Hello,

We sell drones to first-time pilots through supermarkets and online shops. For next season we need a folding camera quadcopter that travels in a coat or a small bag. We expect to sell 60,000 a year. It is a cheap product, and the shelf price decides the sale.

Folded, it must fit a pouch of 160 x 120 x 60 mm. Ready to fly it may weigh at most 190 g, including 5 g for a clip-on accessory. Our battery approval covers one lithium cell of 3.7 V and an average draw of 24 W. On that it must fly for 0.16 hours, and it should still climb well near the end of the charge. The owner swaps the battery without tools and charges it in under three hours from a USB-C lead (receptacle 8.94 x 3.26 mm).

The camera records 720p to a microSD card (15 x 11 x 1 mm) that can be changed without opening the craft. The pilot must be able to tilt the view in flight, from level to at least 50 degrees down, within a second. The craft should sense obstacles ahead, behind and on both sides. It works with our present 2.4 GHz handset, whose stop command must cut all rotors.

Beginners crash. It will hit furniture and land hard, indoors and on dry days outside. Rotor parts must be replaceable at home with a small screwdriver, and unfolding must need no tools and no instructions beyond a picture.

We have our own moulding hall, toolroom and assembly lines. Around us are suppliers of sheet metal, turned and cast parts, wire goods, circuit boards, motors and cells.

Regards,
Product management

The designer's answer:

**What the pouch and the cell leave us**

Take-off mass is 162 g plus the 5 g payload, so each rotor lifts about 42 g in hover. A 1,200 mAh cell holds 3.7 x 1.2 = 4.44 Wh. At 24 W that is 0.185 h, so 0.16 h uses 86% of it.

Fixed arms fail here. Four rotors set two by two in 160 x 120 mm could be only 60 mm across. Ideal hover power rises as the diameter falls, so they would need about 2.1 times the power of 125 mm rotors, and flight time would halve. The arms must fold.

Rigid propellers fail too. With the front arm folded, its motor lies 44.6 mm behind the origin. A rigid 125 mm propeller laid lengthwise would reach 107 mm behind, making the craft 193 mm long. Each blade therefore swings on its own screw.

**Two levels of arms**

Folded front arms point rearward and rear arms forward, so they pass each other. Side by side on one level, they would add at least one 10.3 mm beam per side and take the width from 103 to about 124 mm. I stack them instead. The front arms' undersides are 28.2 mm above the floor, and the rear rotors' tops reach 27.4 mm.

The price is a long leg under each front motor. It stands in the rear arm's way, so the rear arms fold first and open last. The picture must show that.

Open, the motors stand 189 mm apart in front, 175 mm behind and 140 mm lengthwise. That leaves 14 mm between front and rear discs and about 5 mm between a front disc and the body.

**Rotors on a single cell**

Each rotor is driven directly by a bought 1503 outrunner of 4,500 rpm/V. At 4.1 A a drive loses 4.1 x 0.29 = 1.19 V, and cell, plug and switch lose 17 x 0.04 = 0.68 V. The remaining 1.83 V gives about 8,250 rpm. I estimate hover without the payload at 6,150 rpm and 4.6 mN m. Thrust goes with speed squared, so full thrust is 40.5 x (8,250 / 6,150)² = 73 g a rotor, 1.75 times its share. At 3.5 V it falls to about 68 g, or 1.6 times.

Each drive is limited to 4.2 A. The craft then draws at most 17.5 A through a plug rated at 20 A.

The blades are nylon, which bends in a knock, and come in two hands. The shoulder screw leaves 0.2 mm of end play, so spinning flings each blade into line. Its cross recess lets the owner change a blade.

**Hinges that click**

Each arm turns on a moulded post of the bottom shell. The post bottoms in the top shell, so the screw through it cannot clamp the arm. A sprung acetal plunger drops into a notch of the arm's eye at each end of the fold. On the rim the spring gives 21 N, and 21 x tan(40° + 9° of friction) x 6.0 mm = 145 N mm. Motor reaction is about 8 N mm at most. By hand, 145 N mm is under 2 N at the motor. Each notch lies 1.5 degrees past the stop, so one flank presses the arm home.

Arms and covers are PC-ABS because they take the knocks. An arm is a channel closed from below by its cover, which also forms the leg. The bottom shell's floor reaches about 11 mm out along an open front arm and 8 mm along a rear one, and would trap a cover that ran on to the eye. So the covers begin 11.5 and 9 mm from the pivots, and come off downward with the shells closed. Side walls are 2 mm at the root and thin to 1 mm at the motor.

**Tilting the camera**

The head hangs between two cheeks. A servo on the tilt axis would widen one cheek by about 12 mm, so that it stood out beyond the nose and took the knocks. So the servo stands behind the head and drives it through gears of 17, 24 and 17 teeth, at 1:1.

Two meshes with 0.06 mm of backlash each, on a 4.25 mm pitch radius, would let the picture rock by 1.6 degrees. A torsion spring removes this by always pushing the head downward, with 3.9 N mm at level and 1.9 N mm at 60 degrees. The servo is rated at 8 N mm. Even 5 g of head at 5 mm adds only 0.25 N mm. At 120 degrees per second the full tilt takes 0.5 s.

**Seeing obstacles**

Four infrared emitters and one receiver share a board in the belly. Four side-facing boards would each need a lead. Here the emitters shine down onto 50 degree faces in a polycarbonate cover, which reflect totally and send the beams out on four sides, 16 degrees below level. A hollow cone in a separate lens gathers echoes from all round. That lens hangs 3 mm above the floor, so skids 0.4 mm lower take a hard landing.

**Battery in the tail**

The pack slides into a tunnel under the main board and plugs onto two contact blades. A hatch would need its own hinge and catch. A springy tab moulded into the tray engages the bottom shell by 0.8 mm. Its release force is estimated at 3.7 N.

The USB-C socket stands upright in the pack's lid, so the pack must come out to charge. A spare can charge while the craft flies. At 0.6 A, 1.2 Ah takes two hours plus the final taper.

**Moulds, and the pieces split to suit them**

At 60,000 a year, moulds pay for every housing part. Most walls are 1.0 to 1.2 mm and most ribs and bosses have 0.7 degrees of draft. The body is a bottom shell, a middle frame and a top shell, all ABS. The frame forms the tunnel, carries the main board and keeps the plungers down. The camera's cheeks split on the tilt axis, so their bearings are open half-rounds that need no side cores.

Motors, servo, cell, camera and video board are bought. The video board's card socket opens through the bottom shell's side, with a scoop for a fingernail.

**Leads, assembly and service**

Three 0.7 mm leads run from each motor through the hollow arm, round the post and up to the main board. A loop in the body gives slack for folding. The camera's lead leaves through a 3 mm bore in the left trunnion. The ribbons to the servo and the smaller boards have keyed plugs. The handset's stop command opens one main switch that feeds all four drives.

The video and lamp boards go into the bottom shell first, then the finished camera pod from below. Plungers, arms, frame, main board, lens and top shell follow from above. Eight screws from below close the body, and blades and battery come last. Changing an arm means opening the body and unsoldering three leads; for a rear arm, the main board and frame must be lifted too.

**Check against the brief**

- Folded size: met. 140 x 103 x 52 mm against 160 x 120 x 60 mm, with the blades laid along the arms; 144 mm long at most as the camera tilts.
- Mass: met by the design figure, 167 g with payload against 190 g.
- Flight for 0.16 h within your approval's average of 24 W: not shown. Hover alone takes 6.5 A x 3.7 V = 24 W, which leaves nothing for climbing, and the 0.185 h counts on the cell's full rated charge. Before release, the average draw with payload and the charge the cell gives at 6.5 A must be measured. If the draw exceeds 24 W or the charge lasts less than 0.16 h, the craft must become lighter or its rotors more efficient.
- Climb near the end of the charge: to be tested. The centre of mass lies an estimated 9 mm forward, so each front rotor carries about 47 g and has only 1.45 times that at 3.5 V.
- Charging under three hours: two hours plus taper; to be tested.
- Battery swap and unfolding without tools: met, with an estimated 3.7 N on the pack's tab and under 2 N at each motor. Whether a picture alone conveys the order, front arms first, is to be tried with first-time pilots.
- Camera tilt: met, 60 degrees in 0.5 s against 50 degrees in 1 s.
- Card access: met, through an 11.5 x 1.6 mm slot for the 11 x 1 mm card.
- Rotor parts replaceable at home: met for the blades; missed for the motors, whose leads are soldered to the main board. A screwdriver is enough to take off an arm's cover and reach the motor's screws. Before release, each motor also needs a keyed plug under the cover, and the floor beneath the motor an opening that lets this plug through; the slot there, 3.6 x 1.4 mm, passes only the bare leads. A three-way plug for 4.2 A has to be chosen, and room found for its opening among the screws of motor and cover. The model still lacks these plugs and openings.
- Recording in 720p: rests on the bought video board; to be tested.
- Obstacle sensing, the link to your 2.4 GHz handset and its stop command: to be tested.
- Crashes and hard landings: to be tested.
- Cost: not costed. The 44 tapping screws, 12 motor screws and 8 blade screws are a lot of labour for a cheap product. Parts, moulds and assembly time must be costed before release, and we need your target price to judge them.

One looseness remains. The eye has 0.1 mm of total end play across 12 mm, so a foot about 85 mm out can lift by 0.7 mm. I accept that so the arms swing freely.

design.py (build123d, millimetres) builds the pieces and their assembly, and ends with product, the parts list, where each made piece names the folder of its shop programs. Part 1 of 3:

FILE: design.py
"""Folding camera quadcopter: x to the right, y toward the nose, z up from the floor."""
import functools
import math

from build123d import *


# ---- Moulding and fastening
WALL = 1.2  # body shells, frame and camera head
THIN = 1.0  # pods, covers and battery case
DRAFT = 0.7  # bosses, ribs and bores
FIT = 0.2  # play of moulded pieces that move
CLOSE_FIT, FINE_FIT = 0.1, 0.05  # of hinges and guides; of spigots and the gears' bearings, whose steel is fitted at the tool trial
LEAD_IN, NEST = 0.3, 1  # chamfer of pins and bores; how far a post enters its mate
LIP_H = 0.8  # step by which one half of a housing enters the other
BIG_SCREW, BIG_PILOT, BIG_CLEAR, BIG_HEAD = 1.7, 1.35, 1.9, 3.4  # thread-forming screws of the shells
SMALL_SCREW, SMALL_PILOT, SMALL_CLEAR, SMALL_HEAD = 1.4, 1.1, 1.6, 2.9  # and of covers and boards
BOSS = 3.3  # takes a small screw

# ---- Body outside
FRONT_SEAM, REAR_SEAM = 38, 16  # heights at which the shells meet
SEAM_RAMP = (-4, 19)  # where the seam climbs along the waist
LIP_RUNS = [(-1, 17), (52, 69)]  # along the waist and beside the nose
LEAN = 3
NOSE_PLAN = [(10, 83.5), (16.3, 82.2), (26.5, 70.2), (29.3, 30.3), (20.2, 21)]
TAIL_PLAN = [(18.1, -4), (17.6, -24), (15.9, -40.7), (14.4, -42.2)]
HIP_PLAN = [(18.5, -4.2), (28.9, -20.2), (26.8, -35.5), (17.7, -42.6), (13, -43.1)]  # rear shoulders, at the rear seam
HIP_ROOF = [(16, 26.8), (28, 24.5)]
HIP_RIBS, HIP_RIB_D, HIP_BEVEL = (-28, -26.2, -24.4), 1.3, 1.2
# y, valley z, valley's outer x, ridge x, ridge z
CROWN = [(-47, 40.3, 12.2, 15.7, 40.9), (-34, 43.6, 9, 12.2, 44.2), (-20, 45.8, 8, 10.6, 46.3), (-6, 47.3, 8.9, 11.1, 47.7),
         (8, 48.5, 10, 12.3, 48.9), (21, 49.2, 11.2, 14.4, 49.7), (34, 49.5, 12.2, 17.2, 50), (47, 49.3, 13.2, 20, 50.1),
         (60, 48.5, 13.8, 22.7, 49.7), (73, 46.8, 14, 25.2, 48.8), (86, 43.8, 14, 27.5, 47.5)]
CROWN_FALL = 0.36  # slope from the ridge to the side
# y, half width and z of the raised spine
SPINE = [(-27, 3.7, 46.4), (-13, 4.5, 48.2), (1, 5.4, 49.6), (15, 6.3, 50.7), (29, 7.3, 51.4), (43, 8.2, 51.6), (57, 9, 50.9),
         (71, 9.6, 49.1), (85.5, 10, 45.1)]
SPINE_BEVEL, SPINE_CAMBER, SPINE_END_R = 1.05, 0.25, 4.9
FACET_PEAK, FACET_REAR, FACET_SIDE, FACET_NOSE = (22.4, 59, 49.6), (28.9, 30.9, 45.4), (26.2, 69.8, 45.1), (16.3, 82.5, 45.4)
TAIL_BEVEL = [(-42.3, 36.8), (-39.8, 42)]
WAIST_BLEND, TAIL_BLENDS, HIP_BLEND, BRIM_BLEND = 2, (5, 2.5), 0.6, 0.3  # the tail's lie below and above its bevel
TAIL_NOTCH = [(3.9, -26.5), (5.4, -30.5), (7.7, -34.5), (11.8, -39.5), (13.5, -46)]
TAIL_NOTCH_FLOOR = [(-26.5, 43.8), (-41, 40.7)]
LENS_TOP = [(73.5, 43.3), (86, 42.4)]
LENS_BOTTOM, LENS_CORNER = [(73.4, 37), (80.5, 39.1), (86, 39.3)], 0.6
CHEST_Z, FLOOR_Z = 28, 7  # undersides of the front and the rear of the bottom shell
CHIN = [(45, CHEST_Z), (76, 33), (83.5, 38.2)]
CHIN_CORNER = [(26.5, 70.2, 35), (16.3, 82.2, 37.6), (19.5, 74, 32.7)]
TUB_PLAN = [(18.5, 56.5), (18.5, 26), (19.7, 20), (19.3, -4), (17, -30)]  # at the camera's axis
RAIL_X, RAIL_DROP, RAIL_END = (10.7, 14.6), 0.7, -8
TAIL_FOOT = (12.5, -40.3, 3.6)
LABEL = (-10.5, 10.5, -22, 5)
CARD_SLOT = (-3, 8.5, 12, 13.6)  # microSD, 11 x 1
CARD_SCOOP = (6.4, 4)  # a nail reaches the card's end through it
SHELL_SCREW_FRONT, SHELL_SCREW_REAR = (22.6, 63), (17.6, -36)
BUTTON_Y, BUTTON_D, BUTTON_TOP, BUTTON_SEAT, BUTTON_SLOPE, BUTTON_TRAVEL = -18.6, 6.2, 48.3, 44.3, 6.5, 0.15
BUTTON_PLAY = 0.4  # under its collar, so that the shell never presses the switch
KEEPER_Z = BUTTON_SEAT - THIN - 2 * BUTTON_TRAVEL  # a ring of the light guide keeps the button in the shell
LAMP_Y, LAMP_PITCH, LAMP_D, GUIDE_Z = -5.9, 4.2, 1.4, 47
LAMPS = [LAMP_Y + k * LAMP_PITCH for k in range(4)]

# ---- Arms: X along the arm from its pivot, z from its underside
FRONT_PIVOT, REAR_PIVOT = (20.5, 36.5), (23.5, -24)
FRONT_LENGTH, REAR_LENGTH = 81, 78.5
FRONT_OPEN, REAR_OPEN = 19.5, 31  # ahead of and behind the cross axis
FRONT_FOLD, REAR_FOLD = 110.8, 121.3  # until the pod lies against the tail or the cheek
OFFSET, BEAM_W, BEAM_H = 6.5, 10.3, 10.6  # the beam passes beside its pivot
ROOT_Z0, ROOT_Z1, END_PLAY = 3.4, 9.8, CLOSE_FIT / 2
FRONT_Z, REAR_Z = FRONT_SEAM - END_PLAY - ROOT_Z1, REAR_SEAM - END_PLAY - ROOT_Z1
ARM_DRAFT, ARM_EDGE = 1, 0.8
RAMP_X, RAMP_RUN, RAMP_SKEW = 26, 6, 0.9
EYE_R, EYE_ROOM_R, SLEEVE_R, POST_D = 6.1, 4.5, 3.2, 4.1  # the hinge inside the shoulder
ROOT_WALL, ROOT_ROOF = 2, 1.4  # the root is shallow and takes the greatest moment; the sides thin out from there
STOP_X = {True: 11, False: 6.5}  # where the shell meets the back of an open front or rear arm
KNUCKLE = (7.5, 128)  # X at which the back starts to curve, and the angle at which it meets the eye
FLARE = (15, 304, 320)  # X at which the neck widens, and the angles at which it meets the eye outside and inside
LEAD_SLOT, LEAD_R = (185, 240), 3.8  # angles and radius at which the leads leave the eye
POD_R, POD_H, POD_FLOOR, POD_EDGE = 9.5, 9.3, 6.7, 0.5
MOTOR_SEAT = 2  # the pod's floor is this thick under the motor's screws
POD_SCREW = (-3, 5)
ROOT_SCREW_X, BEAM_SCREW_FROM_MOTOR, CUP_H = 13.5, 23, 2.2
COVER_X = {True: 11.5, False: 9}  # X at which a front or rear cover begins: outside the shells, so that it comes off with them closed
LEG = ((1.3, 6.5, 8.4), (1.7, 3.9, 6.6))  # from X, to X, width: at the pod and at the floor
FOOT = ((4, 8.3, 5.8), (4.6, 7.7, 4.8))

# ---- Detents: a sprung plunger drops into a notch of the eye at each end of the fold, and holds 0.14 N m when greased
NOTCH_DEPTH, NOSE_TIP, NOSE_H, RAMP_ANGLE = 0.65, 0.5, 0.9, 40
NOTCH_LEAD = 1.5  # degrees by which a notch lies past the stop, so that one flank presses the arm home
PLUNGER_L, PLUNGER_W, PLUNGER_H, PLUNGER_TRAVEL, SPIGOT_D = 5, 3.7, 5, 1, 2
PLUNGER_RAMP = (2.4, 2.2)  # length and height: it goes in with its spring slack, and the arm's eye pushes it back on the way down
SPRING_D, SPRING_WIRE, SPRING_COILS, SPRING_FREE, SPRING_FITTED = 3.5, 0.6, 5, 8.7, 7  # 16 N seated, 21 N on the eye's rim
NOTCH_FLOOR = EYE_R - ROOT_Z0 * math.tan(math.radians(ARM_DRAFT)) - NOTCH_DEPTH
PLUNGER_FACE = NOTCH_FLOOR + EYE_R * math.radians(NOTCH_LEAD) * math.tan(math.radians(RAMP_ANGLE)) + NOSE_H  # from the pivot
PLUNGER_Z = ROOT_Z0 + PLUNGER_H / 2

# ---- Motors and blades: z from the pod's floor
BELL_R, BELL_Z0, BELL_Z1, BELL_WALL, BELL_TOP = 8.7, 3.1, 9, 0.5, 2
SHAFT_D, TUBE_D, BEARING_D, BEARING_W, TUBE_TOP = 1.5, 5, 4, 2, 6.6  # 681X bearings
BASE_R, BASE_H, BASE_PILOT, MOTOR_PCD = 6.3, 2.1, 0.8, 9
MOTOR_HOLES = [(MOTOR_PCD / 2 * math.cos(math.radians(a)), MOTOR_PCD / 2 * math.sin(math.radians(a))) for a in (60, 180, 300)]
STATOR_R, STATOR_Z0, STATOR_H, AIR_GAP = 7.2, 3.2, 3, 0.2
BLADE_PITCH, HUB_D, HUB_H, HUB_WAIST = 9.5, 5.5, 5.2, 3.2
BLADE_THREAD, BLADE_THREAD_L, SHOULDER_D, SHOULDER_L, HEAD_D, HEAD_H = 1.6, 2, 2.2, 4.7, 4.1, 0.8  # M1.6
THREAD_RELIEF = 0.4  # in the bell, for the run-out under the screw's shoulder
CROSS = (2, 0.6, 0.6)  # span, width and depth of the screw's recess
# X, leading edge (y, z), trailing edge (y, z), thickness; z from the bell
BLADE = [(1.2, 1.9, 3.7, -1.9, 2.9, 1.3), (5, 3.7, 4.5, -3.4, 1.9, 1.2), (10, 5.2, 5.1, -5.6, 0.7, 1.1), (16, 5.9, 5.3, -7.4, -0.3, 1.05),
         (23, 5.9, 5, -8.3, -0.7, 1), (30, 5.7, 4.3, -8, -0.6, 1), (37, 5.2, 3.6, -7.2, -0.3, 1), (44, 4.6, 3, -6.2, 0.1, 0.95),
         (51, 3.9, 2.6, -4.7, 0.6, 0.9), (57, 2.7, 2.3, -2.6, 1.2, 0.9)]
BLADE_SWING = (-132, 132)  # from straight out, until it meets its partner's hub
BLADE_CAMBER, BLADE_RAKE = 0.05, -1
BLADE_EDGE = 0.5  # blunt enough to fill
# side, front?, blade hand, direction of the first blade screw, directions of the two blades
ROTORS = {"front right": (1, True, "B", 96, (114, -66.5)), "front left": (-1, True, "A", 125, (67.5, -113)),
          "rear right": (1, False, "A", 45, (56, -114)), "rear left": (-1, False, "B", 175, (124.5, -61.5))}

# ---- Camera pod
TILT_Y, TILT_Z, TILT_RANGE = 73, 18, 60
CHEEK_X, GAP_X, GAP_Y, CHEEK_R, CHEEK_BEVEL = 20.5, 14.2, 59.3, 9.4, 1.4
CHEEK_FROM, CHEEK_CORNERS, CHEEK_KNEE, CHEEK_TOP = 56.5, (-52, 57), (64, 28.8), 29.5
CHEEK_ROOF = [CHEEK_KNEE, (CHEEK_FROM - 4, CHEEK_TOP + 0.3)]
BELLY_Y, BELLY_Z = 10, 5.5
CHEEK_SCREW, BELLY_SCREW, BELLY_POST_Z, BELLY_POST_D = (17.3, 80.2), (9.7, 45.4), 20, 3.5
TRUNNION_D, DRIVE_D, DRIVE_FLATS = 5, 4, 3
STOP_LUG, TILT_OVERRUN = (3.9, 1.6), 3  # reach and thickness of the lug that stops the head so many degrees past its range
# A torsion spring turns the head downward with 1.9 to 3.9 N mm, so the teeth always bear on one flank
COIL_WIRE, COIL_R, COIL_PITCH, COIL_ANGLE, COIL_PRELOAD = 0.35, 3, 0.38, 1253, 115
COIL_X, COIL_LEG, HOOK_R, HOOK_L, MANDREL_X = -15.75, 7.5, 0.5, 0.8, -18
MODULE, PINION_TEETH, IDLER_TEETH, GEAR_X, GEAR_W, IDLER_PIN = 0.5, 17, 24, 15.6, 1.4, 1.6
GATE_AT, GATE_WELL, GATE_DEPTH = (0, 2.55), 1.1, 0.5  # a well keeps the stub of the pinion's gate under its face
CENTRES = MODULE * (PINION_TEETH + IDLER_TEETH) / 2
IDLER_Y, SERVO_Y = TILT_Y - CENTRES, TILT_Y - 2 * CENTRES
SERVO_X, SERVO_W, SERVO_L = (-2.5, 14.4), 8.2, 15.4
SERVO_RIBS, CRUSH, SERVO_SLIDE = (0.3, 11.9), 0.03, 1.6  # crush ribs on both sides; it slides into mesh along its axis
YOKE_DOWEL, DOWEL_D = (18.6, 60.6), 1.2
# y, width, height, middle z and corner radius of the head, from its axis
HEAD_FRONT = [(0, 19.2, 17.4, 4, 3.6), (4.5, 18.8, 17, 4, 3.6), (12.7, 17, 13.4, 4.6, 2.8)]
HEAD_REAR = [(0, 19.2, 17.4, 4, 3.6), (-4.5, 18.6, 16.6, 3.8, 3.6), (-7, 16, 13.6, 3.4, 2.8)]
LENS_Z, HOOD, HOOD_STEP, HOOD_STEPS, CAMERA_LENS_D = 5, (10.8, 9), 0.55, 4, 4.6
BEZEL = (1.1, 0.25)  # width and height of the rim round the head's face
DRUM_X, DRUM_R, DRUM_GROOVE = (9, 13.95), 8.5, 11.8
STUB_R, STUB_Z, STUB_GROOVES = 4.2, -13.2, (-7.4, -9.6)  # the dummy gimbal motor under the head
STUB_LUG, STUB_LUG_T = [(3, -12.3), (5.8, -12.3), (7.4, -4), (3, -4)], 2.6  # one on each side of it
HEAD_SCREWS, HEAD_BOSS = [(-6.1, 8.1), (6.1, -0.6)], 3.1
CAMERA_Y, CAMERA_W = (3.4, 8.4), 8  # back, shoulder and width of the camera module
SQUEEZE = 0.3  # of the foam behind the camera module and on the barometer
SENSOR_PLAN = [(5, 46), (5, 41.5), (15, 41.5), (15, 34), (5, 34), (5, 14)]
SENSOR_Z, SENSOR_EYE_Y, SIGNAL_EYE = 4.2, 29, (11.5, 20)
EYE_Z, EYE_D, COLLAR_D, STEM_D, CHIMNEY_D = 3, 6, 6.6, 3.4, 9  # the receiver's lens hangs lowest, so that it sees all round
MIRROR_ANGLE, MIRROR_W = 50, 2.4  # faces that reflect totally: the beams leave and return 16 degrees below level, clear of belly and camera
SKID_Z, SKID_PLAN = 2.6, (16.6, 18, 13, 19)  # a hard landing ends on skids, 0.4 below the lens
EMITTER, RECEIVER = (2.3, 2.3, 1.3, 1.8, 2.8), (5, 4, 2.2, 3.2, 4)  # case, lens and whole height
EMITTERS = [((0, 44.2), 90), ((13.2, 37.75), 0), ((0, 15.8), 270), ((-13.2, 37.75), 180)]  # place and heading: ahead, right, behind, left

# ---- Battery
PACK_X, PACK_Y, PACK_Z, PACK_SEAM = 13.5, (-43, 29), (14.5, 27.8), 22
PACK_BEVEL, PACK_TAB_Z = (10.3, 16.2), 12.7
PACK_SCREWS = [(-9.7, -39.6), (9.7, 24.6)]
PACK_NOSE, PACK_LIP = 1, 0.6  # chamfer by which it finds the mouth; step between tray and lid
CHEST_FROM = PACK_Y[1] - 0.08  # the bulkhead at which it stops
LEDGE, GUIDE_Y = (11.8, 14, 20.5, 14.2), (22.5, 27.5)  # inner edge, ends and underside of the seats under its nose; pads beside it
LATCH_X, LATCH_Y, BARB_H, CATCH_Y, CATCH_Z = 5.5, (-40, -14), 1.6, -29.8, 13.7
BARB_Y = CATCH_Y + 0.4  # the play outlasts the tolerances of pack, frame and shell
# The latch's top and underside at its root, its barb and its tip: 3.7 N on the tab free the pack
LATCH_TOP, LATCH_UNDER = (15.9, 15.1, 14.2), (13.9, 13.9, 13.1)
LATCH_ROOM, LATCH_STOP_Y = 2.5, -38.6  # a rib of the lid stops the latch short of the cell
LATCH_LIFT = round(math.degrees(math.asin(LATCH_ROOM / (LATCH_Y[1] - LATCH_STOP_Y + 0.5))), 1)
CELL, CELL_Y, CELL_Z = (24.6, 56, 9.5), -9.1, 16.7
PAD, SMALL_FOAM = (18, 30, 0.8, 2), (3.2, 3.2, 2, 0.8)  # width, length, thickness, corner
USB_Y, USB_H, CHARGE_LAMP = 22, 8, (-9.7, 22.8)
CHARGER_Z, CHARGER_PLAN, CELL_LEAD, THERMISTOR_LEAD = 19, [(12, 27.7), (12, 20.2)], (6.1, 26), (-9.3, 26.7)
CHARGER_VENTS, CHARGER_POST = [(-8.2, 22.4), (-8.2, 25.4), (-4.4, 22.4), (-4.4, 25.4)], (-8.7, 21.1)
SOCKET_X, SOCKET_Z, CONTACT_X, CONTACT_L, CONTACT_LEAD_IN, PLUG_T = 5, (19.8, 24.6), 2.2, 3.8, 0.5, 3.4

# ---- Frame and boards
DECK_Z, DECK_Y, FRAME_X = CHEST_Z + WALL, (-40, 33.1), 13.9
FRAME_SCREW = (8, 31.3)
BOARD_Z, BOARD_T, CARD_T = 32.6, 1.0, 0.8
BOARD_PLAN = [(9.8, 33), (9.8, 26.5), (15, 26.5), (15, -30), (13, -37)]
BOARD_SCREWS = [(s * x, y) for s in (1, -1) for x, y in ((12.3, 23.6), (10.5, -33.8))]
BARO_AT, BARO_H, SWITCH_H, ON_BOARD = (8.5, -6), 1, 2.5, BOARD_Z + BOARD_T
VIDEO_Z, VIDEO_PLAN, VIDEO_SCREWS = 11.3, (-15, 17.4, -4.5, 22), [(-12, -1), (-12, 7)]
SENSOR_BOARD_Z, SENSOR_BOARD_PLAN, SENSOR_SCREW = 9, [(6, 46.5), (6, 42.2), (15.5, 42.2), (15.5, 13.5)], (10.5, 29)
LAMP_BOARD_Z, LAMP_BOARD_PLAN, LAMP_SCREW = 38, [(12, 78), (16, 73), (16, 68)], (12, 71.2)
LEAD_WINDOW = (-5.5, 5.5, 41, 46)
PLUG_Y, ANTENNA_PAD = PACK_Y[1] + FIT + PLUG_T / 2, (13.2, -7.8)
SOCKETS = {"video": (-3.6, 23.5), "lamp": (4, 23.5), "sensor": (-3.6, 18), "servo": (3.6, 18), "sensor board": (0, 42.8), "lamp board": (0, 71.5)}
MOTOR_PADS = {name: [(side * 13.5, (8.4 if front else -28.6) + 4 * k) for k in range(3)] for name, (side, front, *_) in ROTORS.items()}


# ======== Shapes that many pieces are built from

def polar(r, angle, centre=(0, 0)):
    return (centre[0] + r * math.cos(math.radians(angle)), centre[1] + r * math.sin(math.radians(angle)))


def slope(angle):
    return math.tan(math.radians(angle))


def on_line(line, u):
    (u0, v0), (u1, v1) = line[:2]
    return v0 + (v1 - v0) * (u - u0) / (u1 - u0)


def both(half):
    """A symmetric outline from its right half."""
    return [*half, *((-x, y) for x, y in reversed(half))]


def pair(point):
    return [point, (-point[0], point[1])]


def rect(x0, x1, y0, y1):
    return [(x0, y0), (x1, y0), (x1, y1), (x0, y1)]


def grown(points, by):
    """A polygon with each side moved outward."""
    sides = [Vector(b) - Vector(a) for a, b in zip(points, [*points[1:], points[0]])]
    hand = math.copysign(1, sum(Vector(p).cross(s).Z for p, s in zip(points, sides)))
    normals = [Vector(s.Y, -s.X).normalized() * hand for s in sides]
    corners = [Vector(p) + (m + n) * (by / (1 + m.dot(n))) for p, m, n in zip(points, [normals[-1], *normals], normals)]
    return [(c.X, c.Y) for c in corners]


def frustum(low, high):
    """The solid between two polygons whose sides are parallel."""
    walls = [(low[k - 1], low[k], high[k], high[k - 1]) for k in range(len(low))]
    return Solid(Shell([Face(Wire.make_polygon(corners)) for corners in (low, high, *walls)]))


def block(points, z0, z1, lean=0.0, at=None, inset=0.0):
    """A prism whose sides lean inward going up; the outline is true at height `at`."""
    at = z0 if at is None else at
    return frustum(*([(x, y, z) for x, y in grown(points, -inset - (z - at) * slope(lean))] for z in (z0, z1)))


def rib(points, root, tip):
    """A drafted rib that has the given outline at its tip."""
    return block(points, root, tip, math.copysign(DRAFT, tip - root), at=tip)


def peg(point, root, tip, d, draft=DRAFT):
    """A drafted boss or core pin with diameter d at its tip."""
    seat = Plane((*point, root), z_dir=(0, 0, math.copysign(1, tip - root)))
    if not draft:
        return Solid.make_cylinder(d / 2, abs(tip - root), seat)
    return Solid.make_cone(d / 2 + abs(tip - root) * slope(draft), d / 2, abs(tip - root), seat)


def hole(point, z0, z1, d):
    return peg(point, z0, z1, d, 0)


def dowel(point, root, tip, d, draft=DRAFT):
    """A peg with a lead-in at its tip."""
    pin = peg(point, root, tip, d, draft)
    return pin.chamfer(LEAD_IN, None, pin.faces().sort_by(Axis.Z)[-1 if tip > root else 0].edges())


def funnel(point, mouth, way, d):
    """The lead-in of a bore that runs up (way 1) or down from its mouth."""
    return peg(point, mouth - way * 0.1, mouth + way * (LEAD_IN + 0.1), d - 0.2, 45)


def seat_for(point, mouth, floor, d):
    """A short bore with a lead-in, which takes a spigot of diameter d."""
    way = math.copysign(1, floor - mouth)
    return hole(point, mouth - way * 0.1, floor, d + FINE_FIT) + funnel(point, mouth, way, d + FINE_FIT)


def pilot(point, mouth, floor):
    """A deep, drafted hole in which a big screw forms its thread."""
    return peg(point, mouth - math.copysign(0.5, floor - mouth), floor, BIG_PILOT - 0.1, 0.55)


def rod(y, z, x0, x1, d):
    return Solid.make_cylinder(d / 2, x1 - x0, Plane((x0, y, z), z_dir=(1, 0, 0)))


def across(profile, x0=-90.0, x1=90.0, corners=(), radius=0.0):
    """A side view (y, z) drawn out along x; the given corners are rounded."""
    view = Face(Wire.make_polygon([(x0, y, z) for y, z in profile]))
    if corners:
        view = view.fillet_2d(radius, [view.vertices().sort_by_distance((x0, *p))[0] for p in corners])
    return Solid.extrude(view, (x1 - x0, 0, 0))


def along(profile, y0, y1):
    """An end view (x, z) drawn out along y."""
    return Solid.extrude(Face(Wire.make_polygon([(x, y0, z) for x, z in profile])), (0, y1 - y0, 0))


def facet(a, b, c, inset=0.0, side=1, way=1):
    """All that lies above (way -1: below) the plane through three points."""
    a, b, c = (Vector(side * x, y, z) for x, y, z in (a, b, c))
    normal = (b - a).cross(c - a).normalized()
    normal *= math.copysign(1, normal.Z * way)
    return Plane(a - normal * inset, z_dir=normal) * Solid.make_box(300, 300, 60, Plane((-150, -150, 0)))


def bevel(line, inset=0.0, way=1):
    """All that lies above (or below) a line of the side view."""
    return facet((0, *line[0]), (0, *line[1]), (1, *line[0]), inset, way=way)


def sides(solid):
    return [solid, solid.mirror(Plane.YZ)]


def station(front):
    """Pivot, height, length, open angle and fold of an arm."""
    return (FRONT_PIVOT, FRONT_Z, FRONT_LENGTH, FRONT_OPEN, FRONT_FOLD) if front else (REAR_PIVOT, REAR_Z, REAR_LENGTH, REAR_OPEN, REAR_FOLD)


def nose_outline(floor, height):
    """The detent's wedge, pointing to -x with its tip at x = floor."""
    half = NOSE_TIP / 2 + height / slope(RAMP_ANGLE)
    return [(floor, -NOSE_TIP / 2), (floor + height, -half), (floor + height, half), (floor, NOSE_TIP / 2)]


def plunger_seat(front):
    """The middle of the face of a right plunger."""
    (x, y), z, *_ = station(front)
    return (x - PLUNGER_FACE, y, z + PLUNGER_Z)


def keeper_span(front):
    """From x to x, y and z of the face that keeps a right plunger down."""
    x, y, z = plunger_seat(front)
    return (x - (3.8 if front else 3), x - 1.6, y, z + PLUNGER_H / 2 + FIT)


def from_arm(front, point, fold=0.0):
    """Where a point of a right arm's plan lies on the craft."""
    pivot, _, _, angle, _ = station(front)
    p = Vector(point).rotate(Axis.Z, angle - fold)
    return (pivot[0] + p.X, pivot[1] + (p.Y if front else -p.Y))


# ======== Top shell

def crown(inset):
    rings = []
    for y, valley, x_valley, x_ridge, ridge in CROWN:
        half = [(x_valley, valley - inset), (x_ridge, ridge - inset), (33, ridge - CROWN_FALL * (33 - x_ridge) - inset * 1.06), (33, 5)]
        rings.append(Wire.make_polygon([(x, y, z) for x, z in both(half)]))
    return Solid.make_loft(rings)


def spine(inset):
    rings, depth = [], 3.4
    for y, half, top in SPINE:
        w, z = half - inset * 0.4, top - inset
        foot = w + depth * SPINE_BEVEL
        rings.append(Wire([Edge.make_three_point_arc((-w, y, z), (0, y, z + SPINE_CAMBER), (w, y, z)),
                           *Wire.make_polygon([(w, y, z), (foot, y, z - depth), (-foot, y, z - depth), (-w, y, z)], close=False).edges()]))
    nose = Solid.make_cone(SPINE_END_R - inset * 1.4 + 7 * SPINE_BEVEL, SPINE_END_R - inset * 1.4 - 2 * SPINE_BEVEL, 9, Plane((0, BUTTON_Y + 0.8, 40.3)))
    return Solid.make_loft(rings) - (block(rect(-15, 15, -40, BUTTON_Y), 40.5, 49) - nose)


def tail_notch(inset):
    """The dent in the tail's top, whose floor blends into the bevel."""
    (y0, z0), (y1, z1) = TAIL_BEVEL
    floor = lambda y: on_line(TAIL_NOTCH_FLOOR, y)
    under, over = z0 - floor(y0), z1 - floor(y1)
    y = y0 + (y1 - y0) * under / (under - over)
    kept = grown([(-20, floor(-20)), (y, floor(y)), (y0, z0), (-20, z0)], -inset)
    return block(both(TAIL_NOTCH), 38.5, 48, -15, at=43, inset=-inset) - across(kept, corners=kept[1:2], radius=TAIL_BLENDS[1] - inset)


@functools.cache
def top_body(inset):
    """The top shell's outside, or what lies `inset` under it."""
    low = REAR_SEAM - 2 - inset
    edges = lambda part, test: [e for e in part.edges() if test(e @ 0.5)]
    with BuildPart() as hips:
        add(block(both(HIP_PLAN), low, 30, LEAN, at=REAR_SEAM, inset=inset))
        add([facet(*((x, 0, z) for x, z in HIP_ROOF), (HIP_ROOF[0][0], 1, HIP_ROOF[0][1]), inset, s) for s in (1, -1)], mode=Mode.SUBTRACT)
        if not inset:
            fillet(edges(hips, lambda p: abs(p.X) > HIP_PLAN[0][0] and p.Z > HIP_ROOF[1][1] - 1), HIP_BLEND)
    with BuildPart() as body:
        add(crown(inset))
        add(spine(inset))
        add(block(both(NOSE_PLAN + TAIL_PLAN), low, 54, LEAN, at=FRONT_SEAM, inset=inset), mode=Mode.INTERSECT)
        fillet(edges(body, lambda p: abs(p.X) > TAIL_PLAN[-1][0] and TAIL_PLAN[-2][1] + 3 < p.Y < SEAM_RAMP[1] and p.Z > FRONT_SEAM), WAIST_BLEND - inset)
        for s in (1, -1):
            add(facet(FACET_PEAK, FACET_REAR, FACET_SIDE, inset, s), mode=Mode.SUBTRACT)
            add(facet(FACET_PEAK, FACET_NOSE, FACET_SIDE, inset, s), mode=Mode.SUBTRACT)
        add([bevel(TAIL_BEVEL, inset), tail_notch(inset)], mode=Mode.SUBTRACT)
        if not inset:
            fillet(edges(body, lambda p: abs(p.X) < 1 and p.Y < 0 and abs(p.Z - TAIL_BEVEL[0][1]) < 0.5), TAIL_BLENDS[0])
            fillet(edges(body, lambda p: p.Y > NOSE_PLAN[1][1] - 0.3 and p.Z > LENS_TOP[0][1]), BRIM_BLEND)
        add(hips.part)
    return body.part


def under_seam(nose):
    """All below the line on which the shells meet; `nose` is its run along the lens."""
    return across([(-90, REAR_SEAM), (SEAM_RAMP[0], REAR_SEAM), (SEAM_RAMP[1], FRONT_SEAM), (LENS_BOTTOM[0][0] - 0.1, FRONT_SEAM), *nose, (130, nose[-1][1]), (130, -40), (-90, -40)],
                  corners=nose[:1], radius=LENS_CORNER)


def top_rim():
    return under_seam(LENS_TOP)


def seam_lips(rebate=False):
    # The inner half of the bottom shell's rim rises into the top shell's wall
    plan, lips = sorted((y, x) for x, y in NOSE_PLAN + TAIL_PLAN), []
    seam = [(SEAM_RAMP[0], REAR_SEAM), (SEAM_RAMP[1], FRONT_SEAM)]
    outer, inner, past = (WALL / 2 - FINE_FIT / 2, WALL + 0.5, CLOSE_FIT) if rebate else (WALL / 2 + FINE_FIT, WALL - 0.05, 0)
    for run in LIP_RUNS:
        side = next(ends for ends in zip(plan, plan[1:]) if ends[0][0] < run[0] < ends[1][0])
        rings = []
        for y in (run[0] - 3 * past, run[1] + 3 * past):
            z = min(on_line(seam, y), FRONT_SEAM)
            x = on_line(side, y) + (FRONT_SEAM - z) * slope(LEAN)
            rings.append(Wire.make_polygon([(x - outer, y, z - 0.2), (x - outer - 0.08, y, z + LIP_H + past), (x - inner, y, z + LIP_H + past), (x - inner, y, z - 0.2)]))
        lips += sides(Solid.make_loft(rings, ruled=True))
    return lips


def battery_mouth():
    x, top = PACK_X + FIT, PACK_Z[1] + FIT
    return along(both([(x, top), (x + 0.2, 10)]), -90, DECK_Y[0] + 1)


@functools.cache
def make_top_shell():
    with BuildPart() as inside:  # screw bosses, the button's collar, the light guide's pad and the post of the barometer's foam
        for pivot, seam in ((FRONT_PIVOT, FRONT_SEAM), (REAR_PIVOT, REAR_SEAM)):
            add([peg(p, seam + 13, seam, POST_D + 2.1) for p in pair(pivot)])
        add([peg(p, 52, FRONT_SEAM, 3.9) for p in pair(SHELL_SCREW_FRONT)])
        add([peg(p, 29, REAR_SEAM + WALL, 3.9) for p in pair(SHELL_SCREW_REAR)])
        add(sides(rib(rect(REAR_PIVOT[0], HIP_PLAN[1][0], REAR_PIVOT[1] - 1.8, REAR_PIVOT[1] + 1.8), 29, REAR_SEAM)))
        add(peg((0, BUTTON_Y), 50, BUTTON_SEAT + BUTTON_PLAY, BUTTON_D + 2.6))
        add(rib(rect(-1.8, 1.8, LAMPS[0] - 1.8, LAMPS[-1] + 1.8), 52, GUIDE_Z))
        (x, y), half = BARO_AT, SMALL_FOAM[0] / 2
        add([rib(rect(x - u, x + u, y - v, y + v), 50, ON_BOARD + BARO_H + SMALL_FOAM[2] * (1 - SQUEEZE)) for u, v in ((half, 0.45), (0.45, half))])
        add(top_body(WALL / 2), mode=Mode.INTERSECT)
    with BuildPart() as shell:
        add(top_body(0))
        for y in HIP_RIBS:
            x = on_line([p[::-1] for p in HIP_PLAN[1:3]], y) - 0.3
            rings = [Wire.make_circle(HIP_RIB_D / 2, Plane((x - (z - REAR_SEAM) * slope(LEAN), y, z))) for z in (REAR_SEAM - 1, HIP_ROOF[1][1] - 0.4)]
            add(sides(Solid.make_loft(rings, ruled=True)))
        add(top_body(WALL), mode=Mode.SUBTRACT)
        add([top_rim(), battery_mouth(), *seam_lips(rebate=True)], mode=Mode.SUBTRACT)
        add(inside.part)
        for point, z, depth in ((FRONT_PIVOT, FRONT_SEAM, 9.6), (REAR_PIVOT, REAR_SEAM, 8), (SHELL_SCREW_FRONT, FRONT_SEAM, 8.8), (SHELL_SCREW_REAR, REAR_SEAM + WALL, 7.5)):
            add([pilot(p, z, z + depth) for p in pair(point)], mode=Mode.SUBTRACT)
        for pivot, seam in ((FRONT_PIVOT, FRONT_SEAM), (REAR_PIVOT, REAR_SEAM)):  # the hinge posts enter the bosses, with room for the two shells' shrinkage
            add([seat_for(p, seam, seam + NEST, POST_D + FIT) for p in pair(pivot)], mode=Mode.SUBTRACT)
        add(peg((0, BUTTON_Y), BUTTON_SEAT - 1, 50, BUTTON_D + 0.3), mode=Mode.SUBTRACT)
        add(block(rect(-0.8, 0.8, BUTTON_Y, BUTTON_Y + 6), BUTTON_SEAT - 1, BUTTON_SEAT + BUTTON_PLAY + 1.2), mode=Mode.SUBTRACT)  # keyway of the button
        add([hole((0, y), GUIDE_Z - 1, 53, LAMP_D) + funnel((0, y), GUIDE_Z, 1, LAMP_D) for y in LAMPS], mode=Mode.SUBTRACT)
    return shell.part


# ======== Bottom shell

def belly_room(by=0.0):
    """What the belly cover takes from the body's underside."""
    return across([(BELLY_Y + 0.3 - by, -10), (BELLY_Y + 0.3 - by, FLOOR_Z), (BELLY_Y + 1 - by, TILT_Z + by), (100, TILT_Z + by), (100, -10)])


@functools.cache
def bottom_body(inset):
    with BuildPart() as chest:
        add(block(both(NOSE_PLAN), CHEST_Z + inset, 43 + inset, -2, at=FRONT_SEAM, inset=inset))
        add([bevel(CHIN[:2], inset, -1), bevel(CHIN[1:], inset, -1)], mode=Mode.SUBTRACT)
        add([facet(*CHIN_CORNER, inset, s, -1) for s in (1, -1)], mode=Mode.SUBTRACT)
    with BuildPart() as hips:
        add(block(both(HIP_PLAN), FLOOR_Z + inset, REAR_SEAM + 0.01 + inset, -2, at=REAR_SEAM, inset=inset))
        rim, foot = both(HIP_PLAN), grown(both(HIP_PLAN), -HIP_BEVEL - 0.3)
        add([facet((*rim[k], FLOOR_Z + HIP_BEVEL), (*rim[k + 1], FLOOR_Z + HIP_BEVEL), (*foot[k], FLOOR_Z), inset, s, -1) for k in (1, 2) for s in (1, -1)], mode=Mode.SUBTRACT)
    plan = [(TUB_PLAN[0][0], CHEST_FROM + inset), *TUB_PLAN[1:]] if inset else TUB_PLAN
    with BuildPart() as body:
        add(block(both(plan), FLOOR_Z + inset, 42 + inset, -1, at=TILT_Z, inset=inset))
        add([hips.part, chest.part])
    return body.part


def latch_bay(inset=0.0):
    """The notch under the tail in which a thumb reaches the battery's latch."""
    return block(rect(-RAIL_X[0], RAIL_X[0], -60, CATCH_Y - WALL), 0, 20, DRAFT, at=CATCH_Z, inset=-inset)


def battery_bed():
    x, z = PACK_BEVEL
    return along(both([(PACK_X + FIT, 30), (PACK_X + FIT, z - CLOSE_FIT), (x + FIT, PACK_Z[0] - CLOSE_FIT)]), -90, 0)


def arm_back():
    return OFFSET + BEAM_W / 2 - ROOT_Z0 * slope(ARM_DRAFT) + 0.02


def arm_slot(front):
    """The gap in a shoulder through which an arm swings; its far end is the stop of the open arm."""
    (_, z, _, _, fold), back = station(front), arm_back()
    corner = (NOSE_PLAN[-1][0] + 0.5, NOSE_PLAN[-1][1] + 0.2) if front else (HIP_PLAN[0][0] + 2.2, HIP_PLAN[0][1] - 3)
    plan = [from_arm(front, (3, back)), from_arm(front, (30, back)), (45, corner[1]), corner, from_arm(front, (3, -3), fold), from_arm(front, (0, 4))]
    return block(plan, z + ROOT_Z0 - END_PLAY, z + 13, -DRAFT)


def stop_buttress(front):
    # Widens the stop of a right arm; at the rear it closes a box with the screw's boss
    plan = [from_arm(front, p) for p in rect(STOP_X[front] - 4.6, STOP_X[front] + 3, arm_back() - 0.1, arm_back() + WALL + 0.2)]
    x, y = SHELL_SCREW_REAR
    plans = [plan] if front else [plan, rect(x - WALL / 2, x + WALL / 2, HIP_PLAN[-1][1], y), rect(RAIL_X[0] + 0.5, x, y - WALL / 2, y + WALL / 2)]
    return [rib(p, CHEST_Z if front else FLOOR_Z, (FRONT_SEAM if front else REAR_SEAM) - 0.6) & bottom_body(WALL / 2) for p in plans]


def plunger_channel(front):
    # The guide of a right plunger and the seat of its spring
    x, y, z = plunger_seat(front)
    floor, top, end, half = (CHEST_Z if front else FLOOR_Z) + 0.5, z + 1.5, x - PLUNGER_L - SPRING_FITTED, (PLUNGER_W + FIT) / 2
    with BuildPart() as channel:
        add(rib(rect(end - WALL, x, y - half - WALL, y + half + WALL), floor, top))
        add(rib(rect(0, end - 0.5, y - WALL / 2, y + WALL / 2), floor, top - 0.5))  # the two springs push against each other
        add(rib(rect(x - WALL, x, y - half - WALL - 3, y + half + WALL + 3), floor, top))
        add(block(rect(end, x + 1, y - half, y + half), floor - 1, top + 1, -0.5, at=z - PLUNGER_H / 2), mode=Mode.SUBTRACT)
        add(rib(rect(x - PLUNGER_L - PLUNGER_TRAVEL, x - 0.2, y - WALL / 2, y + WALL / 2), floor, z - PLUNGER_H / 2 - FIT / 2))
    return channel.part


def skirt_room():
    return block(rect(-TUB_PLAN[0][0] + THIN, TUB_PLAN[0][0] - THIN, CHEST_FROM + WALL - 0.1, 70), TILT_Z - 1, 40, 0.6, at=TILT_Z) - bottom_chest_limit()


def bottom_chest_limit():
    return across([(0, CHEST_Z), *CHIN, (84, 60), (0, 60)])


def card_slot():
    y0, y1, z0, z1 = CARD_SLOT
    scoop = grown(rect(-CARD_SCOOP[0] / 2, CARD_SCOOP[0] / 2, -CARD_SCOOP[1] / 2, CARD_SCOOP[1] / 2), -0.4)
    rings = [[(x, (y0 + y1) / 2 + y, (z0 + z1) / 2 + z) for y, z in grown(scoop, (x - 17.6) * 0.25)] for x in (17.6, 24)]
    return across(rect(y0, y1, z0, z1), 17.6, 24) + frustum(*rings)


def shell_screw_seats():
    """Place and height of the seats of the eight screws that close the shells."""
    seats = ((FRONT_PIVOT, CHEST_Z + 2), (REAR_PIVOT, FLOOR_Z + 1.45), (SHELL_SCREW_FRONT, 33), (SHELL_SCREW_REAR, FLOOR_Z + 2.2))
    return [(p, z) for point, z in seats for p in pair(point)]

@functools.cache
def make_bottom_shell():
    with BuildPart() as inside:
        for front in (True, False):
            (x, y), z, *_ = station(front)
            floor, pad = (CHEST_Z if front else FLOOR_Z) + 0.5, z + ROOT_Z0 - END_PLAY
            add(sides(peg((x, y), floor, pad, 2 * SLEEVE_R + 0.8)))
            add(sides(plunger_channel(front)))
        for point, floor, seat, seam in ((SHELL_SCREW_FRONT, 30, 33, FRONT_SEAM), (SHELL_SCREW_REAR, FLOOR_Z + 0.5, FLOOR_Z + 2.2, REAR_SEAM)):
            add(sides(peg(point, floor, seat + WALL, 5.5)) + sides(peg(point, floor, seam, 3.9)))
        add([peg(p, 31, LAMP_BOARD_Z, BOSS) for p in pair(LAMP_SCREW)])
        add([peg(p, FLOOR_Z + 0.5, VIDEO_Z, BOSS) for p in VIDEO_SCREWS])
        add(peg((VIDEO_PLAN[1] - 4, VIDEO_SCREWS[1][1] - 4), FLOOR_Z + 0.5, VIDEO_Z, 2))  # props the card socket
        for y0, y1 in ((CATCH_Y - 0.3, REAR_PIVOT[1] - 2.6), (REAR_PIVOT[1] + 2.6, VIDEO_PLAN[2] - 1)):  # rails of the battery
            add(sides(rib(rect(8, 9, y0, y1), FLOOR_Z + 0.5, PACK_Z[0] - CLOSE_FIT)))
        add(bottom_body(WALL / 2), mode=Mode.INTERSECT)
    with BuildPart() as shell:
        add(bottom_body(0))
        add(sides(block(rect(*RAIL_X, HIP_PLAN[-1][1] + 0.5, RAIL_END), FLOOR_Z - RAIL_DROP, FLOOR_Z + 0.5, -20, at=FLOOR_Z + 0.5)))
        x, y, z = TAIL_FOOT
        add(sides(block(rect(x - 0.9, x + 0.9, y - 1.5, y + 1.5), z, FLOOR_Z, -3)))
        bay_wall = block(rect(-RAIL_X[0] - WALL, RAIL_X[0] + WALL, -60, CATCH_Y), 0, 20, DRAFT, at=CATCH_Z)
        add(bottom_body(WALL) - bay_wall, mode=Mode.SUBTRACT)
        add([s for front in (True, False) for part in stop_buttress(front) for s in sides(part)])
        add(under_seam(LENS_BOTTOM), mode=Mode.INTERSECT)
        add([belly_room(), skirt_room(), latch_bay(), battery_bed()], mode=Mode.SUBTRACT)
        add(block(rect(-RAIL_X[0] + 0.5, RAIL_X[0] - 0.5, -35, CATCH_Y + 0.3), CATCH_Z, 20), mode=Mode.SUBTRACT)
        add([s for front in (True, False) for s in sides(arm_slot(front))], mode=Mode.SUBTRACT)
        add([inside.part, *seam_lips()])
        for pivot, z, *_ in map(station, (True, False)):  # the hinge posts bottom in the top shell's bosses, so their screws leave the eyes free
            add(sides(dowel(pivot, z + ROOT_Z0 - END_PLAY, z + ROOT_Z1 + END_PLAY + NEST, POST_D, 0.55)))
        add([dowel(p, CHEST_Z + 0.5, BELLY_POST_Z, BELLY_POST_D) for p in pair(BELLY_SCREW)])
        add([peg(p, CHEST_Z + 0.5, CHEST_Z - 3.5, BOSS) for p in pair(FRAME_SCREW)])
        add(rib(rect(-SOCKET_X - 1.6, SOCKET_X + 1.6, CHEST_FROM + 0.5, PLUG_Y + PLUG_T / 2 + 1.4), CHEST_Z + 0.5, SOCKET_Z[0]))  # backs the battery's plug
        # The belly's screws clamp the servo under a rib, whose end keeps it in mesh; two pads hold the yoke cap's rear down
        add(rib(rect(SERVO_X[0] - 0.5, SERVO_RIBS[1], SERVO_Y - 0.5, SERVO_Y + 0.5), CHEST_Z + 1.8, TILT_Z + SERVO_W / 2 - CRUSH))
        end = rib(rect(SERVO_X[0] - 1.5, SERVO_X[0] - 0.1, SERVO_Y - 2, SERVO_Y + 2), CHEST_Z + 1.8, TILT_Z + 1.5)
        add(end.chamfer(LEAD_IN, None, end.faces().sort_by(Axis.Z)[0].edges()))
        add(sides(rib(rect(GAP_X + 1, GAP_X + 3, CHEEK_FROM + 0.5, CHEEK_FROM + 1.7), CHEST_Z + 2.6, on_line(CHEEK_ROOF, CHEEK_FROM + 0.5))))
        for point, z in shell_screw_seats():
            add([hole(point, z - 4, z, BIG_HEAD), peg(point, z, z + 9.5, BIG_CLEAR - 0.1, 0.55)], mode=Mode.SUBTRACT)
        add([pilot(p, BELLY_POST_Z, CHEST_Z) for p in pair(BELLY_SCREW)], mode=Mode.SUBTRACT)
        add([hole(p, CHEST_Z - 2.6, DECK_Z + 1, SMALL_PILOT) for p in pair(FRAME_SCREW)], mode=Mode.SUBTRACT)
        add([hole(p, LAMP_BOARD_Z - 4, LAMP_BOARD_Z + 1, SMALL_PILOT) for p in pair(LAMP_SCREW)], mode=Mode.SUBTRACT)
        add([hole(p, VIDEO_Z - 3.7, VIDEO_Z + 1, SMALL_PILOT) for p in VIDEO_SCREWS], mode=Mode.SUBTRACT)
        add(block(rect(*LEAD_WINDOW), CHEST_Z - 1, DECK_Z + 0.5), mode=Mode.SUBTRACT)
        add(rib(rect(-SOCKET_X - 0.4, SOCKET_X + 0.4, 25, PLUG_Y + PLUG_T / 2 + 0.15), DECK_Z + 0.5, TILT_Z - 1), mode=Mode.SUBTRACT)  # room for the battery's plug
        add([block(rect(*LABEL), FLOOR_Z - 1, FLOOR_Z + 0.1), card_slot()], mode=Mode.SUBTRACT)
    return shell.part


def lens_band(outer, inner, low, high):
    """A strip that follows the nose between two depths under its skin."""
    plan = both(NOSE_PLAN)
    view = [(LENS_BOTTOM[0][0] + 0.2, low(LENS_BOTTOM[0][1])), *((y, low(z)) for y, z in LENS_BOTTOM[1:]), *((y + 0.1, high(z)) for y, z in LENS_TOP[::-1])]
    window = across(view, corners=(view[0], view[-1]), radius=LENS_CORNER)
    return (block(plan, 30, 50, inset=outer) - block(plan, 29, 51, inset=inner)) & window


@functools.cache
def make_nose_lens():
    with BuildPart() as lens:
        add(lens_band(WALL + 0.3, WALL + 1.3, lambda z: z - 0.9, lambda z: z - 0.1))  # lip behind the bottom shell's rim
        add(bevel(CHIN[1:], WALL + 0.1, -1), mode=Mode.SUBTRACT)
        add(lens_band(0.3, 1.9, lambda z: z + 0.1, lambda z: z - 0.1))
    return lens.part


@functools.cache
def make_power_button():
    """Origin on top of its flange; it rests on the switch."""
    top = BUTTON_TOP - BUTTON_SEAT
    face = Plane((0, 0, top), x_dir=(1, 0, 0), z_dir=Vector(0, 0, 1).rotate(Axis.X, BUTTON_SLOPE))
    with BuildPart() as button:
        add(peg((0, 0), 0, top + 1, BUTTON_D - 0.1))
        split(bisect_by=face, keep=Keep.BOTTOM)
        fillet(button.faces().sort_by(Axis.Z)[-1].edges(), 0.4)
        add(hole((0, 0), -THIN, 0, BUTTON_D + 2.2))
        add(block(rect(-0.6, 0.6, 2.5, BUTTON_D / 2 + 1), 0, BUTTON_PLAY + 0.8))
        add(peg((0, 0), -THIN, top - 1.4, BUTTON_D - 2.1), mode=Mode.SUBTRACT)
        add(peg((0, 0), top - 1, BOARD_Z + BOARD_T + SWITCH_H - BUTTON_SEAT, 1.8))
        with BuildSketch(Plane.XY.offset(top + 1)):
            Circle(2.2)
            Circle(1.6, mode=Mode.SUBTRACT)
            with Locations((0, 2)):
                Rectangle(1.9, 2, mode=Mode.SUBTRACT)
            with Locations((0, 1.3)):
                Rectangle(0.6, 2.2)
        add(extrude(amount=-2, mode=Mode.PRIVATE) & bevel([(0, top), (1, top + slope(BUTTON_SLOPE))], 0.2), mode=Mode.SUBTRACT)
    return button.part


def keeper_line():
    """The underside of the light guide's arm, from the bar down to the ring; z from the guide's origin."""
    return [(LAMPS[0] - 1.5, -WALL), (LAMPS[0] - 5, KEEPER_Z - THIN - GUIDE_Z), (BUTTON_Y + 2, KEEPER_Z - THIN - GUIDE_Z)]


@functools.cache
def make_light_guide():
    """Origin on the face that lies under the shell."""
    board, (start, knee, end) = ON_BOARD - GUIDE_Z, keeper_line()
    with BuildPart() as guide:
        with BuildSketch():
            with Locations((0, sum(LAMPS) / 4)):
                Rectangle(3, 4 * LAMP_PITCH - 1)
        extrude(amount=-WALL)
        for y in LAMPS:
            add(hole((0, y), 0, on_line([(s[0], s[2]) for s in SPINE[1:3]], y) - GUIDE_Z - 0.1, LAMP_D - FIT))
            add(peg((0, y), -WALL, board + 1.4, 1.6))
        add(across([start, knee, end, (end[0], end[1] + THIN), (knee[0] - 0.5, knee[1] + THIN), (start[0] - 0.5, 0), (start[0], 0)], -1.5, 1.5))
        add(hole((0, BUTTON_Y), end[1], end[1] + THIN, BUTTON_D + 0.4))
        add(hole((0, BUTTON_Y), end[1] - 1, 0, 3), mode=Mode.SUBTRACT)
    return guide.part


# ======== Middle frame

def frame_side(x, top, over=0.0):
    return block(rect(-x, x, DECK_Y[0] - over, CHEST_FROM - FIT + over), REAR_SEAM - over, top, DRAFT, at=REAR_SEAM)


def ledge_window():
    """The way by which the mould reaches the top of a right ledge."""
    x, y0, y1, under = LEDGE
    (x0, z1), z0 = PACK_BEVEL, PACK_Z[0]
    seat = facet((x0, 0, z0 - CLOSE_FIT), (x0, 1, z0 - CLOSE_FIT), (PACK_X, 0, z1 - CLOSE_FIT))
    return block(rect(x, FRAME_X + 0.02, y0, y1), under, BOARD_Z, -0.55) & seat


@functools.cache
def make_frame():
    top = DECK_Z + THIN
    with BuildPart() as frame:
        add(frame_side(FRAME_X + WALL, top))
        add(frame_side(FRAME_X, DECK_Z, 2), mode=Mode.SUBTRACT)
        x0, x1, y, z = keeper_span(True)
        add(block(rect(-x1, x1, CHEST_FROM - 2, DECK_Y[1]), DECK_Z, top))
        keeper = [block(rect(x0, x1, DECK_Y[1] - WALL, DECK_Y[1]), top, z + THIN, DRAFT), block(rect(x0 + 0.2, x1 - 0.2, DECK_Y[1] - 0.5, y + 1), z, z + THIN),
                  rib(rect(x0 + 0.3, x1 - 0.3, DECK_Y[1] - 0.5, DECK_Y[1]), z, DECK_Z)]
        add([s for part in keeper for s in sides(part)])  # keep the front plungers down
        add(sides(block(rect(LEDGE[0], FRAME_X + WALL, *LEDGE[1:3]), LEDGE[3], REAR_SEAM)) + sides(block(rect(LEDGE[0], FRAME_X + 0.3, *LEDGE[1:3]), REAR_SEAM, PACK_BEVEL[1] + 0.3)))
        add(sides(ledge_window()), mode=Mode.SUBTRACT)
        add(sides(rib(rect(PACK_X + FINE_FIT, FRAME_X + 0.3, *GUIDE_Y), DECK_Z, PACK_SEAM - 1)))
        add(sides(rib(rect(6.5, 7.5, DECK_Y[0] + 1, GUIDE_Y[1]), DECK_Z, PACK_Z[1] + CLOSE_FIT)))
        edge, end = REAR_PIVOT[0] - EYE_R + 0.3, REAR_PIVOT[1] + 6
        ear = [(FRAME_X + 0.5, SHELL_SCREW_REAR[1] - 2.4), (SHELL_SCREW_REAR[0] + 2.2, SHELL_SCREW_REAR[1] - 2.4), (SHELL_SCREW_REAR[0] + 2.2, SHELL_SCREW_REAR[1] + 2),
               (edge, SHELL_SCREW_REAR[1] + 4), (edge, end), (FRAME_X + 0.5, end)]
        x0, x1, y, z = keeper_span(False)
        add(sides(block(ear, REAR_SEAM, REAR_SEAM + WALL)) + sides(rib(rect(x0, x1, y - WALL / 2, y + WALL / 2), REAR_SEAM + 0.5, z)))
        add([peg(p, top, BOARD_Z, BOSS) for p in BOARD_SCREWS])
        add(peg((0, BUTTON_Y), top, BOARD_Z, 2))  # props the board under the button
        with BuildSketch(Plane.XY.offset(top)):
            with Locations((0, -29), (0, -8), (0, 3), (0, 14)):
                RectangleRounded(10, 8, 1.5)
            with Locations((0, PACK_Y[1])):
                Rectangle(2 * SOCKET_X + 0.5, 2 * CONTACT_L + 1)
            with Locations(*pair(FRAME_SCREW)):
                Circle(SMALL_CLEAR / 2)
        extrude(amount=-THIN, mode=Mode.SUBTRACT)
        add([hole(p, DECK_Z - 0.1, BOARD_Z + 1, SMALL_PILOT) for p in BOARD_SCREWS], mode=Mode.SUBTRACT)
        add([hole(p, REAR_SEAM - 1, REAR_SEAM + 2, BIG_CLEAR) for p in pair(SHELL_SCREW_REAR)], mode=Mode.SUBTRACT)
    return frame.part


# ======== Arms

def arm_outline(length, walls, z, eye_r):
    """walls: how far it lies inside the skin at the root and at the pod."""
    root, end = (BEAM_W / 2 - wall for wall in walls)
    at = lambda *points: [(*p, z) for p in points]
    neck, knuckle, top, flare = at((FLARE[0], OFFSET - root), (KNUCKLE[0], OFFSET + root), polar(eye_r, KNUCKLE[1]), polar(eye_r, FLARE[2] if walls[0] > THIN else FLARE[1]))
    beam = Wire.make_polygon([neck, *at((length, OFFSET - end), (length, OFFSET + end)), knuckle], close=False)
    return Wire([*beam.edges(), Edge.make_tangent_arc(knuckle, (-1, 0, 0), top), Edge.make_three_point_arc(top, *at(polar(eye_r, 210)), flare),
                 Edge.make_tangent_arc(neck, (-1, 0, 0), flare)])


def under_ramp(low, high, shift=0.0):
    """All below a face that is `high` at the root and `low` along the beam, with a skewed ramp between."""
    x = RAMP_X + shift + RAMP_SKEW * (OFFSET + 30)
    profile = [(-90, high), (x - RAMP_RUN, high), (x, low), (230, low), (230, -70), (-90, -70)]
    return Solid.extrude(Face(Wire.make_polygon([(u, -30, z) for u, z in profile])), (-RAMP_SKEW * 80, 80, 0))


def arm_prism(length, walls, eye_r, top=12):
    foot = Face(arm_outline(length, [wall - slope(ARM_DRAFT) for wall in walls], -1, eye_r + slope(ARM_DRAFT)))
    return Solid.extrude_taper(foot, (0, 0, top + 1), ARM_DRAFT)


def arm_room(length, share=1.0):
    """The hollow of an arm, open underneath; with a smaller share it reaches into the walls."""
    pod, inset = (length, OFFSET), THIN * share
    with BuildPart() as room:
        add(arm_prism(length, (ROOT_WALL * share, inset), EYE_R - (EYE_R - EYE_ROOM_R) * share))
        add(under_ramp(BEAM_H - inset, ROOT_Z1 - ROOT_ROOF * share, 3), mode=Mode.INTERSECT)
        add(peg(pod, 13, POD_FLOOR - inset, 2 * (POD_R - 1.2 + inset * 1.6), 8), mode=Mode.SUBTRACT)
        add(peg(pod, -1, POD_FLOOR - inset, 2 * (POD_R - 0.1 - inset), ARM_DRAFT))
    return room.part


def spoke(centre, angle, r0, r1, root, tip, width=THIN):
    """A rib that runs outward from a centre."""
    return rib(rect(r0, r1, -width / 2, width / 2), root, tip).rotate(Axis.Z, angle).translate((*centre, 0))


def cover_screws(length):
    """Places of an arm cover's screws, and the height of its underside there."""
    return [((ROOT_SCREW_X, OFFSET), ROOT_Z0), ((length - BEAM_SCREW_FROM_MOTOR, OFFSET), 0), *(((length + POD_SCREW[0], OFFSET + s * POD_SCREW[1]), 0) for s in (1, -1))]


@functools.cache
def arm(front):
    _, _, length, angle, fold = station(front)
    pod = (length, OFFSET)
    with BuildPart() as piece:
        add(arm_prism(length, (0, 0), EYE_R, ROOT_Z1))
        fillet(piece.faces().sort_by(Axis.Z)[-1].edges(), ARM_EDGE - 0.3)
        beam = block(rect(FLARE[0] + 1, length, OFFSET - BEAM_W / 2, OFFSET + BEAM_W / 2), 5, BEAM_H, ARM_DRAFT, at=0)
        add(beam.fillet(ARM_EDGE, beam.edges().filter_by(Axis.X).group_by(Axis.Z)[-1]) & under_ramp(BEAM_H + 0.4, ROOT_Z1 - 0.7))
        add(peg(pod, BEAM_H + 1, POD_H, 2 * POD_R - 0.7, 25), mode=Mode.SUBTRACT)
        barrel = peg(pod, -1, POD_H, 2 * POD_R - 0.3, ARM_DRAFT)
        add(barrel.fillet(POD_EDGE, barrel.faces().sort_by(Axis.Z)[-1].edges()))
        add(peg(pod, POD_H + 1, POD_FLOOR, 2 * (POD_R - 1.2), 0), mode=Mode.SUBTRACT)
        add([arm_room(length), under_ramp(0, ROOT_Z0)], mode=Mode.SUBTRACT)
        add(peg((0, 0), ROOT_Z1 - 0.5, ROOT_Z0, 2 * SLEEVE_R - 0.1, 0.5))
        add(rib(rect(ROOT_SCREW_X, length - BEAM_SCREW_FROM_MOTOR, OFFSET - 0.45, OFFSET + 0.45), BEAM_H, ROOT_Z0 + CUP_H + 0.2) & under_ramp(BEAM_H - 0.5, ROOT_Z1 - 0.5, 3))
        stop = Vector(STOP_X[front], OFFSET + BEAM_W / 2 - ROOT_WALL / 2)  # ribs behind the stop and the notch, and ledges over the leg
        add(spoke((0, 0), math.degrees(math.atan2(stop.Y, stop.X)), SLEEVE_R - 0.5, stop.length, ROOT_Z1 - 0.5, ROOT_Z0 + THIN + 0.1, ROOT_WALL + 0.6))
        add(spoke((0, 0), 180 - angle, SLEEVE_R - 0.5, EYE_ROOM_R + 0.4, ROOT_Z1 - 0.5, ROOT_Z0 + THIN))
        add([spoke(pod, a, POD_R - 2.3, POD_R - 0.6, POD_FLOOR - 0.5, CUP_H) for a in (-35, 35)])
        for point, z in cover_screws(length):
            roof = ROOT_Z1 if z else POD_FLOOR if point[1] != OFFSET else BEAM_H
            add(peg(point, roof - 0.5, z + CUP_H, BOSS))
            add(hole(point, z, roof - 0.7, SMALL_PILOT), mode=Mode.SUBTRACT)
        add(peg(pod, POD_FLOOR - 0.5, POD_FLOOR - MOTOR_SEAT, 2 * BASE_R, 5))
        add([peg((0, 0), ROOT_Z0 - 1, ROOT_Z1 + NEST, POST_D + CLOSE_FIT, 0.55), funnel((0, 0), ROOT_Z0, 1, POST_D + CLOSE_FIT + 0.14)], mode=Mode.SUBTRACT)
        notch = block(nose_outline(NOTCH_FLOOR, NOSE_H), ROOT_Z0 - 1, ROOT_Z1 + 1, -DRAFT, at=ROOT_Z0)
        add([notch.rotate(Axis.Z, a) for a in (180 - angle - NOTCH_LEAD, 180 - angle + fold + NOTCH_LEAD)], mode=Mode.SUBTRACT)
        with BuildSketch(Plane.XY.offset(ROOT_Z1 + 1)):
            SlotArc(Edge.make_circle(LEAD_R, start_angle=LEAD_SLOT[0], end_angle=LEAD_SLOT[1]), 1.0)
        extrude(amount=-ROOT_ROOF - 1.2, mode=Mode.SUBTRACT)
        with BuildSketch(Plane.XY.offset(POD_FLOOR)):
            with Locations(pod):
                Circle(TUBE_D / 2 + 0.05)
                with Locations(*MOTOR_HOLES):
                    Circle(0.9)
                with Locations((-BASE_R - 0.9, 0)):
                    SlotOverall(3.6, 1.4, rotation=90)
        extrude(amount=-MOTOR_SEAT, mode=Mode.SUBTRACT)
    return piece.part


def leg_body(length, front, inset=0.0):
    """The long leg of a front cover or the foot of a rear one; with inset, the pocket in it."""
    shape, height = (LEG, FRONT_Z) if front else (FOOT, REAR_Z)
    rings = []
    for z in ((THIN + 0.5, -height * 0.7) if inset else (0, -height)):
        x0, x1, width = (a + (b - a) * -z / height for a, b in zip(*shape))
        rings.append([(x, y, z) for x, y in grown(rect(length + x0, length + x1, OFFSET - width / 2, OFFSET + width / 2), -inset)])
    return frustum(*rings)


def foot_window(length):
    return block(rect(length + FOOT[0][1] - 1.6, length + POD_R + 1, OFFSET - 1.4, OFFSET + 1.4), -1.4, CUP_H + 0.5)
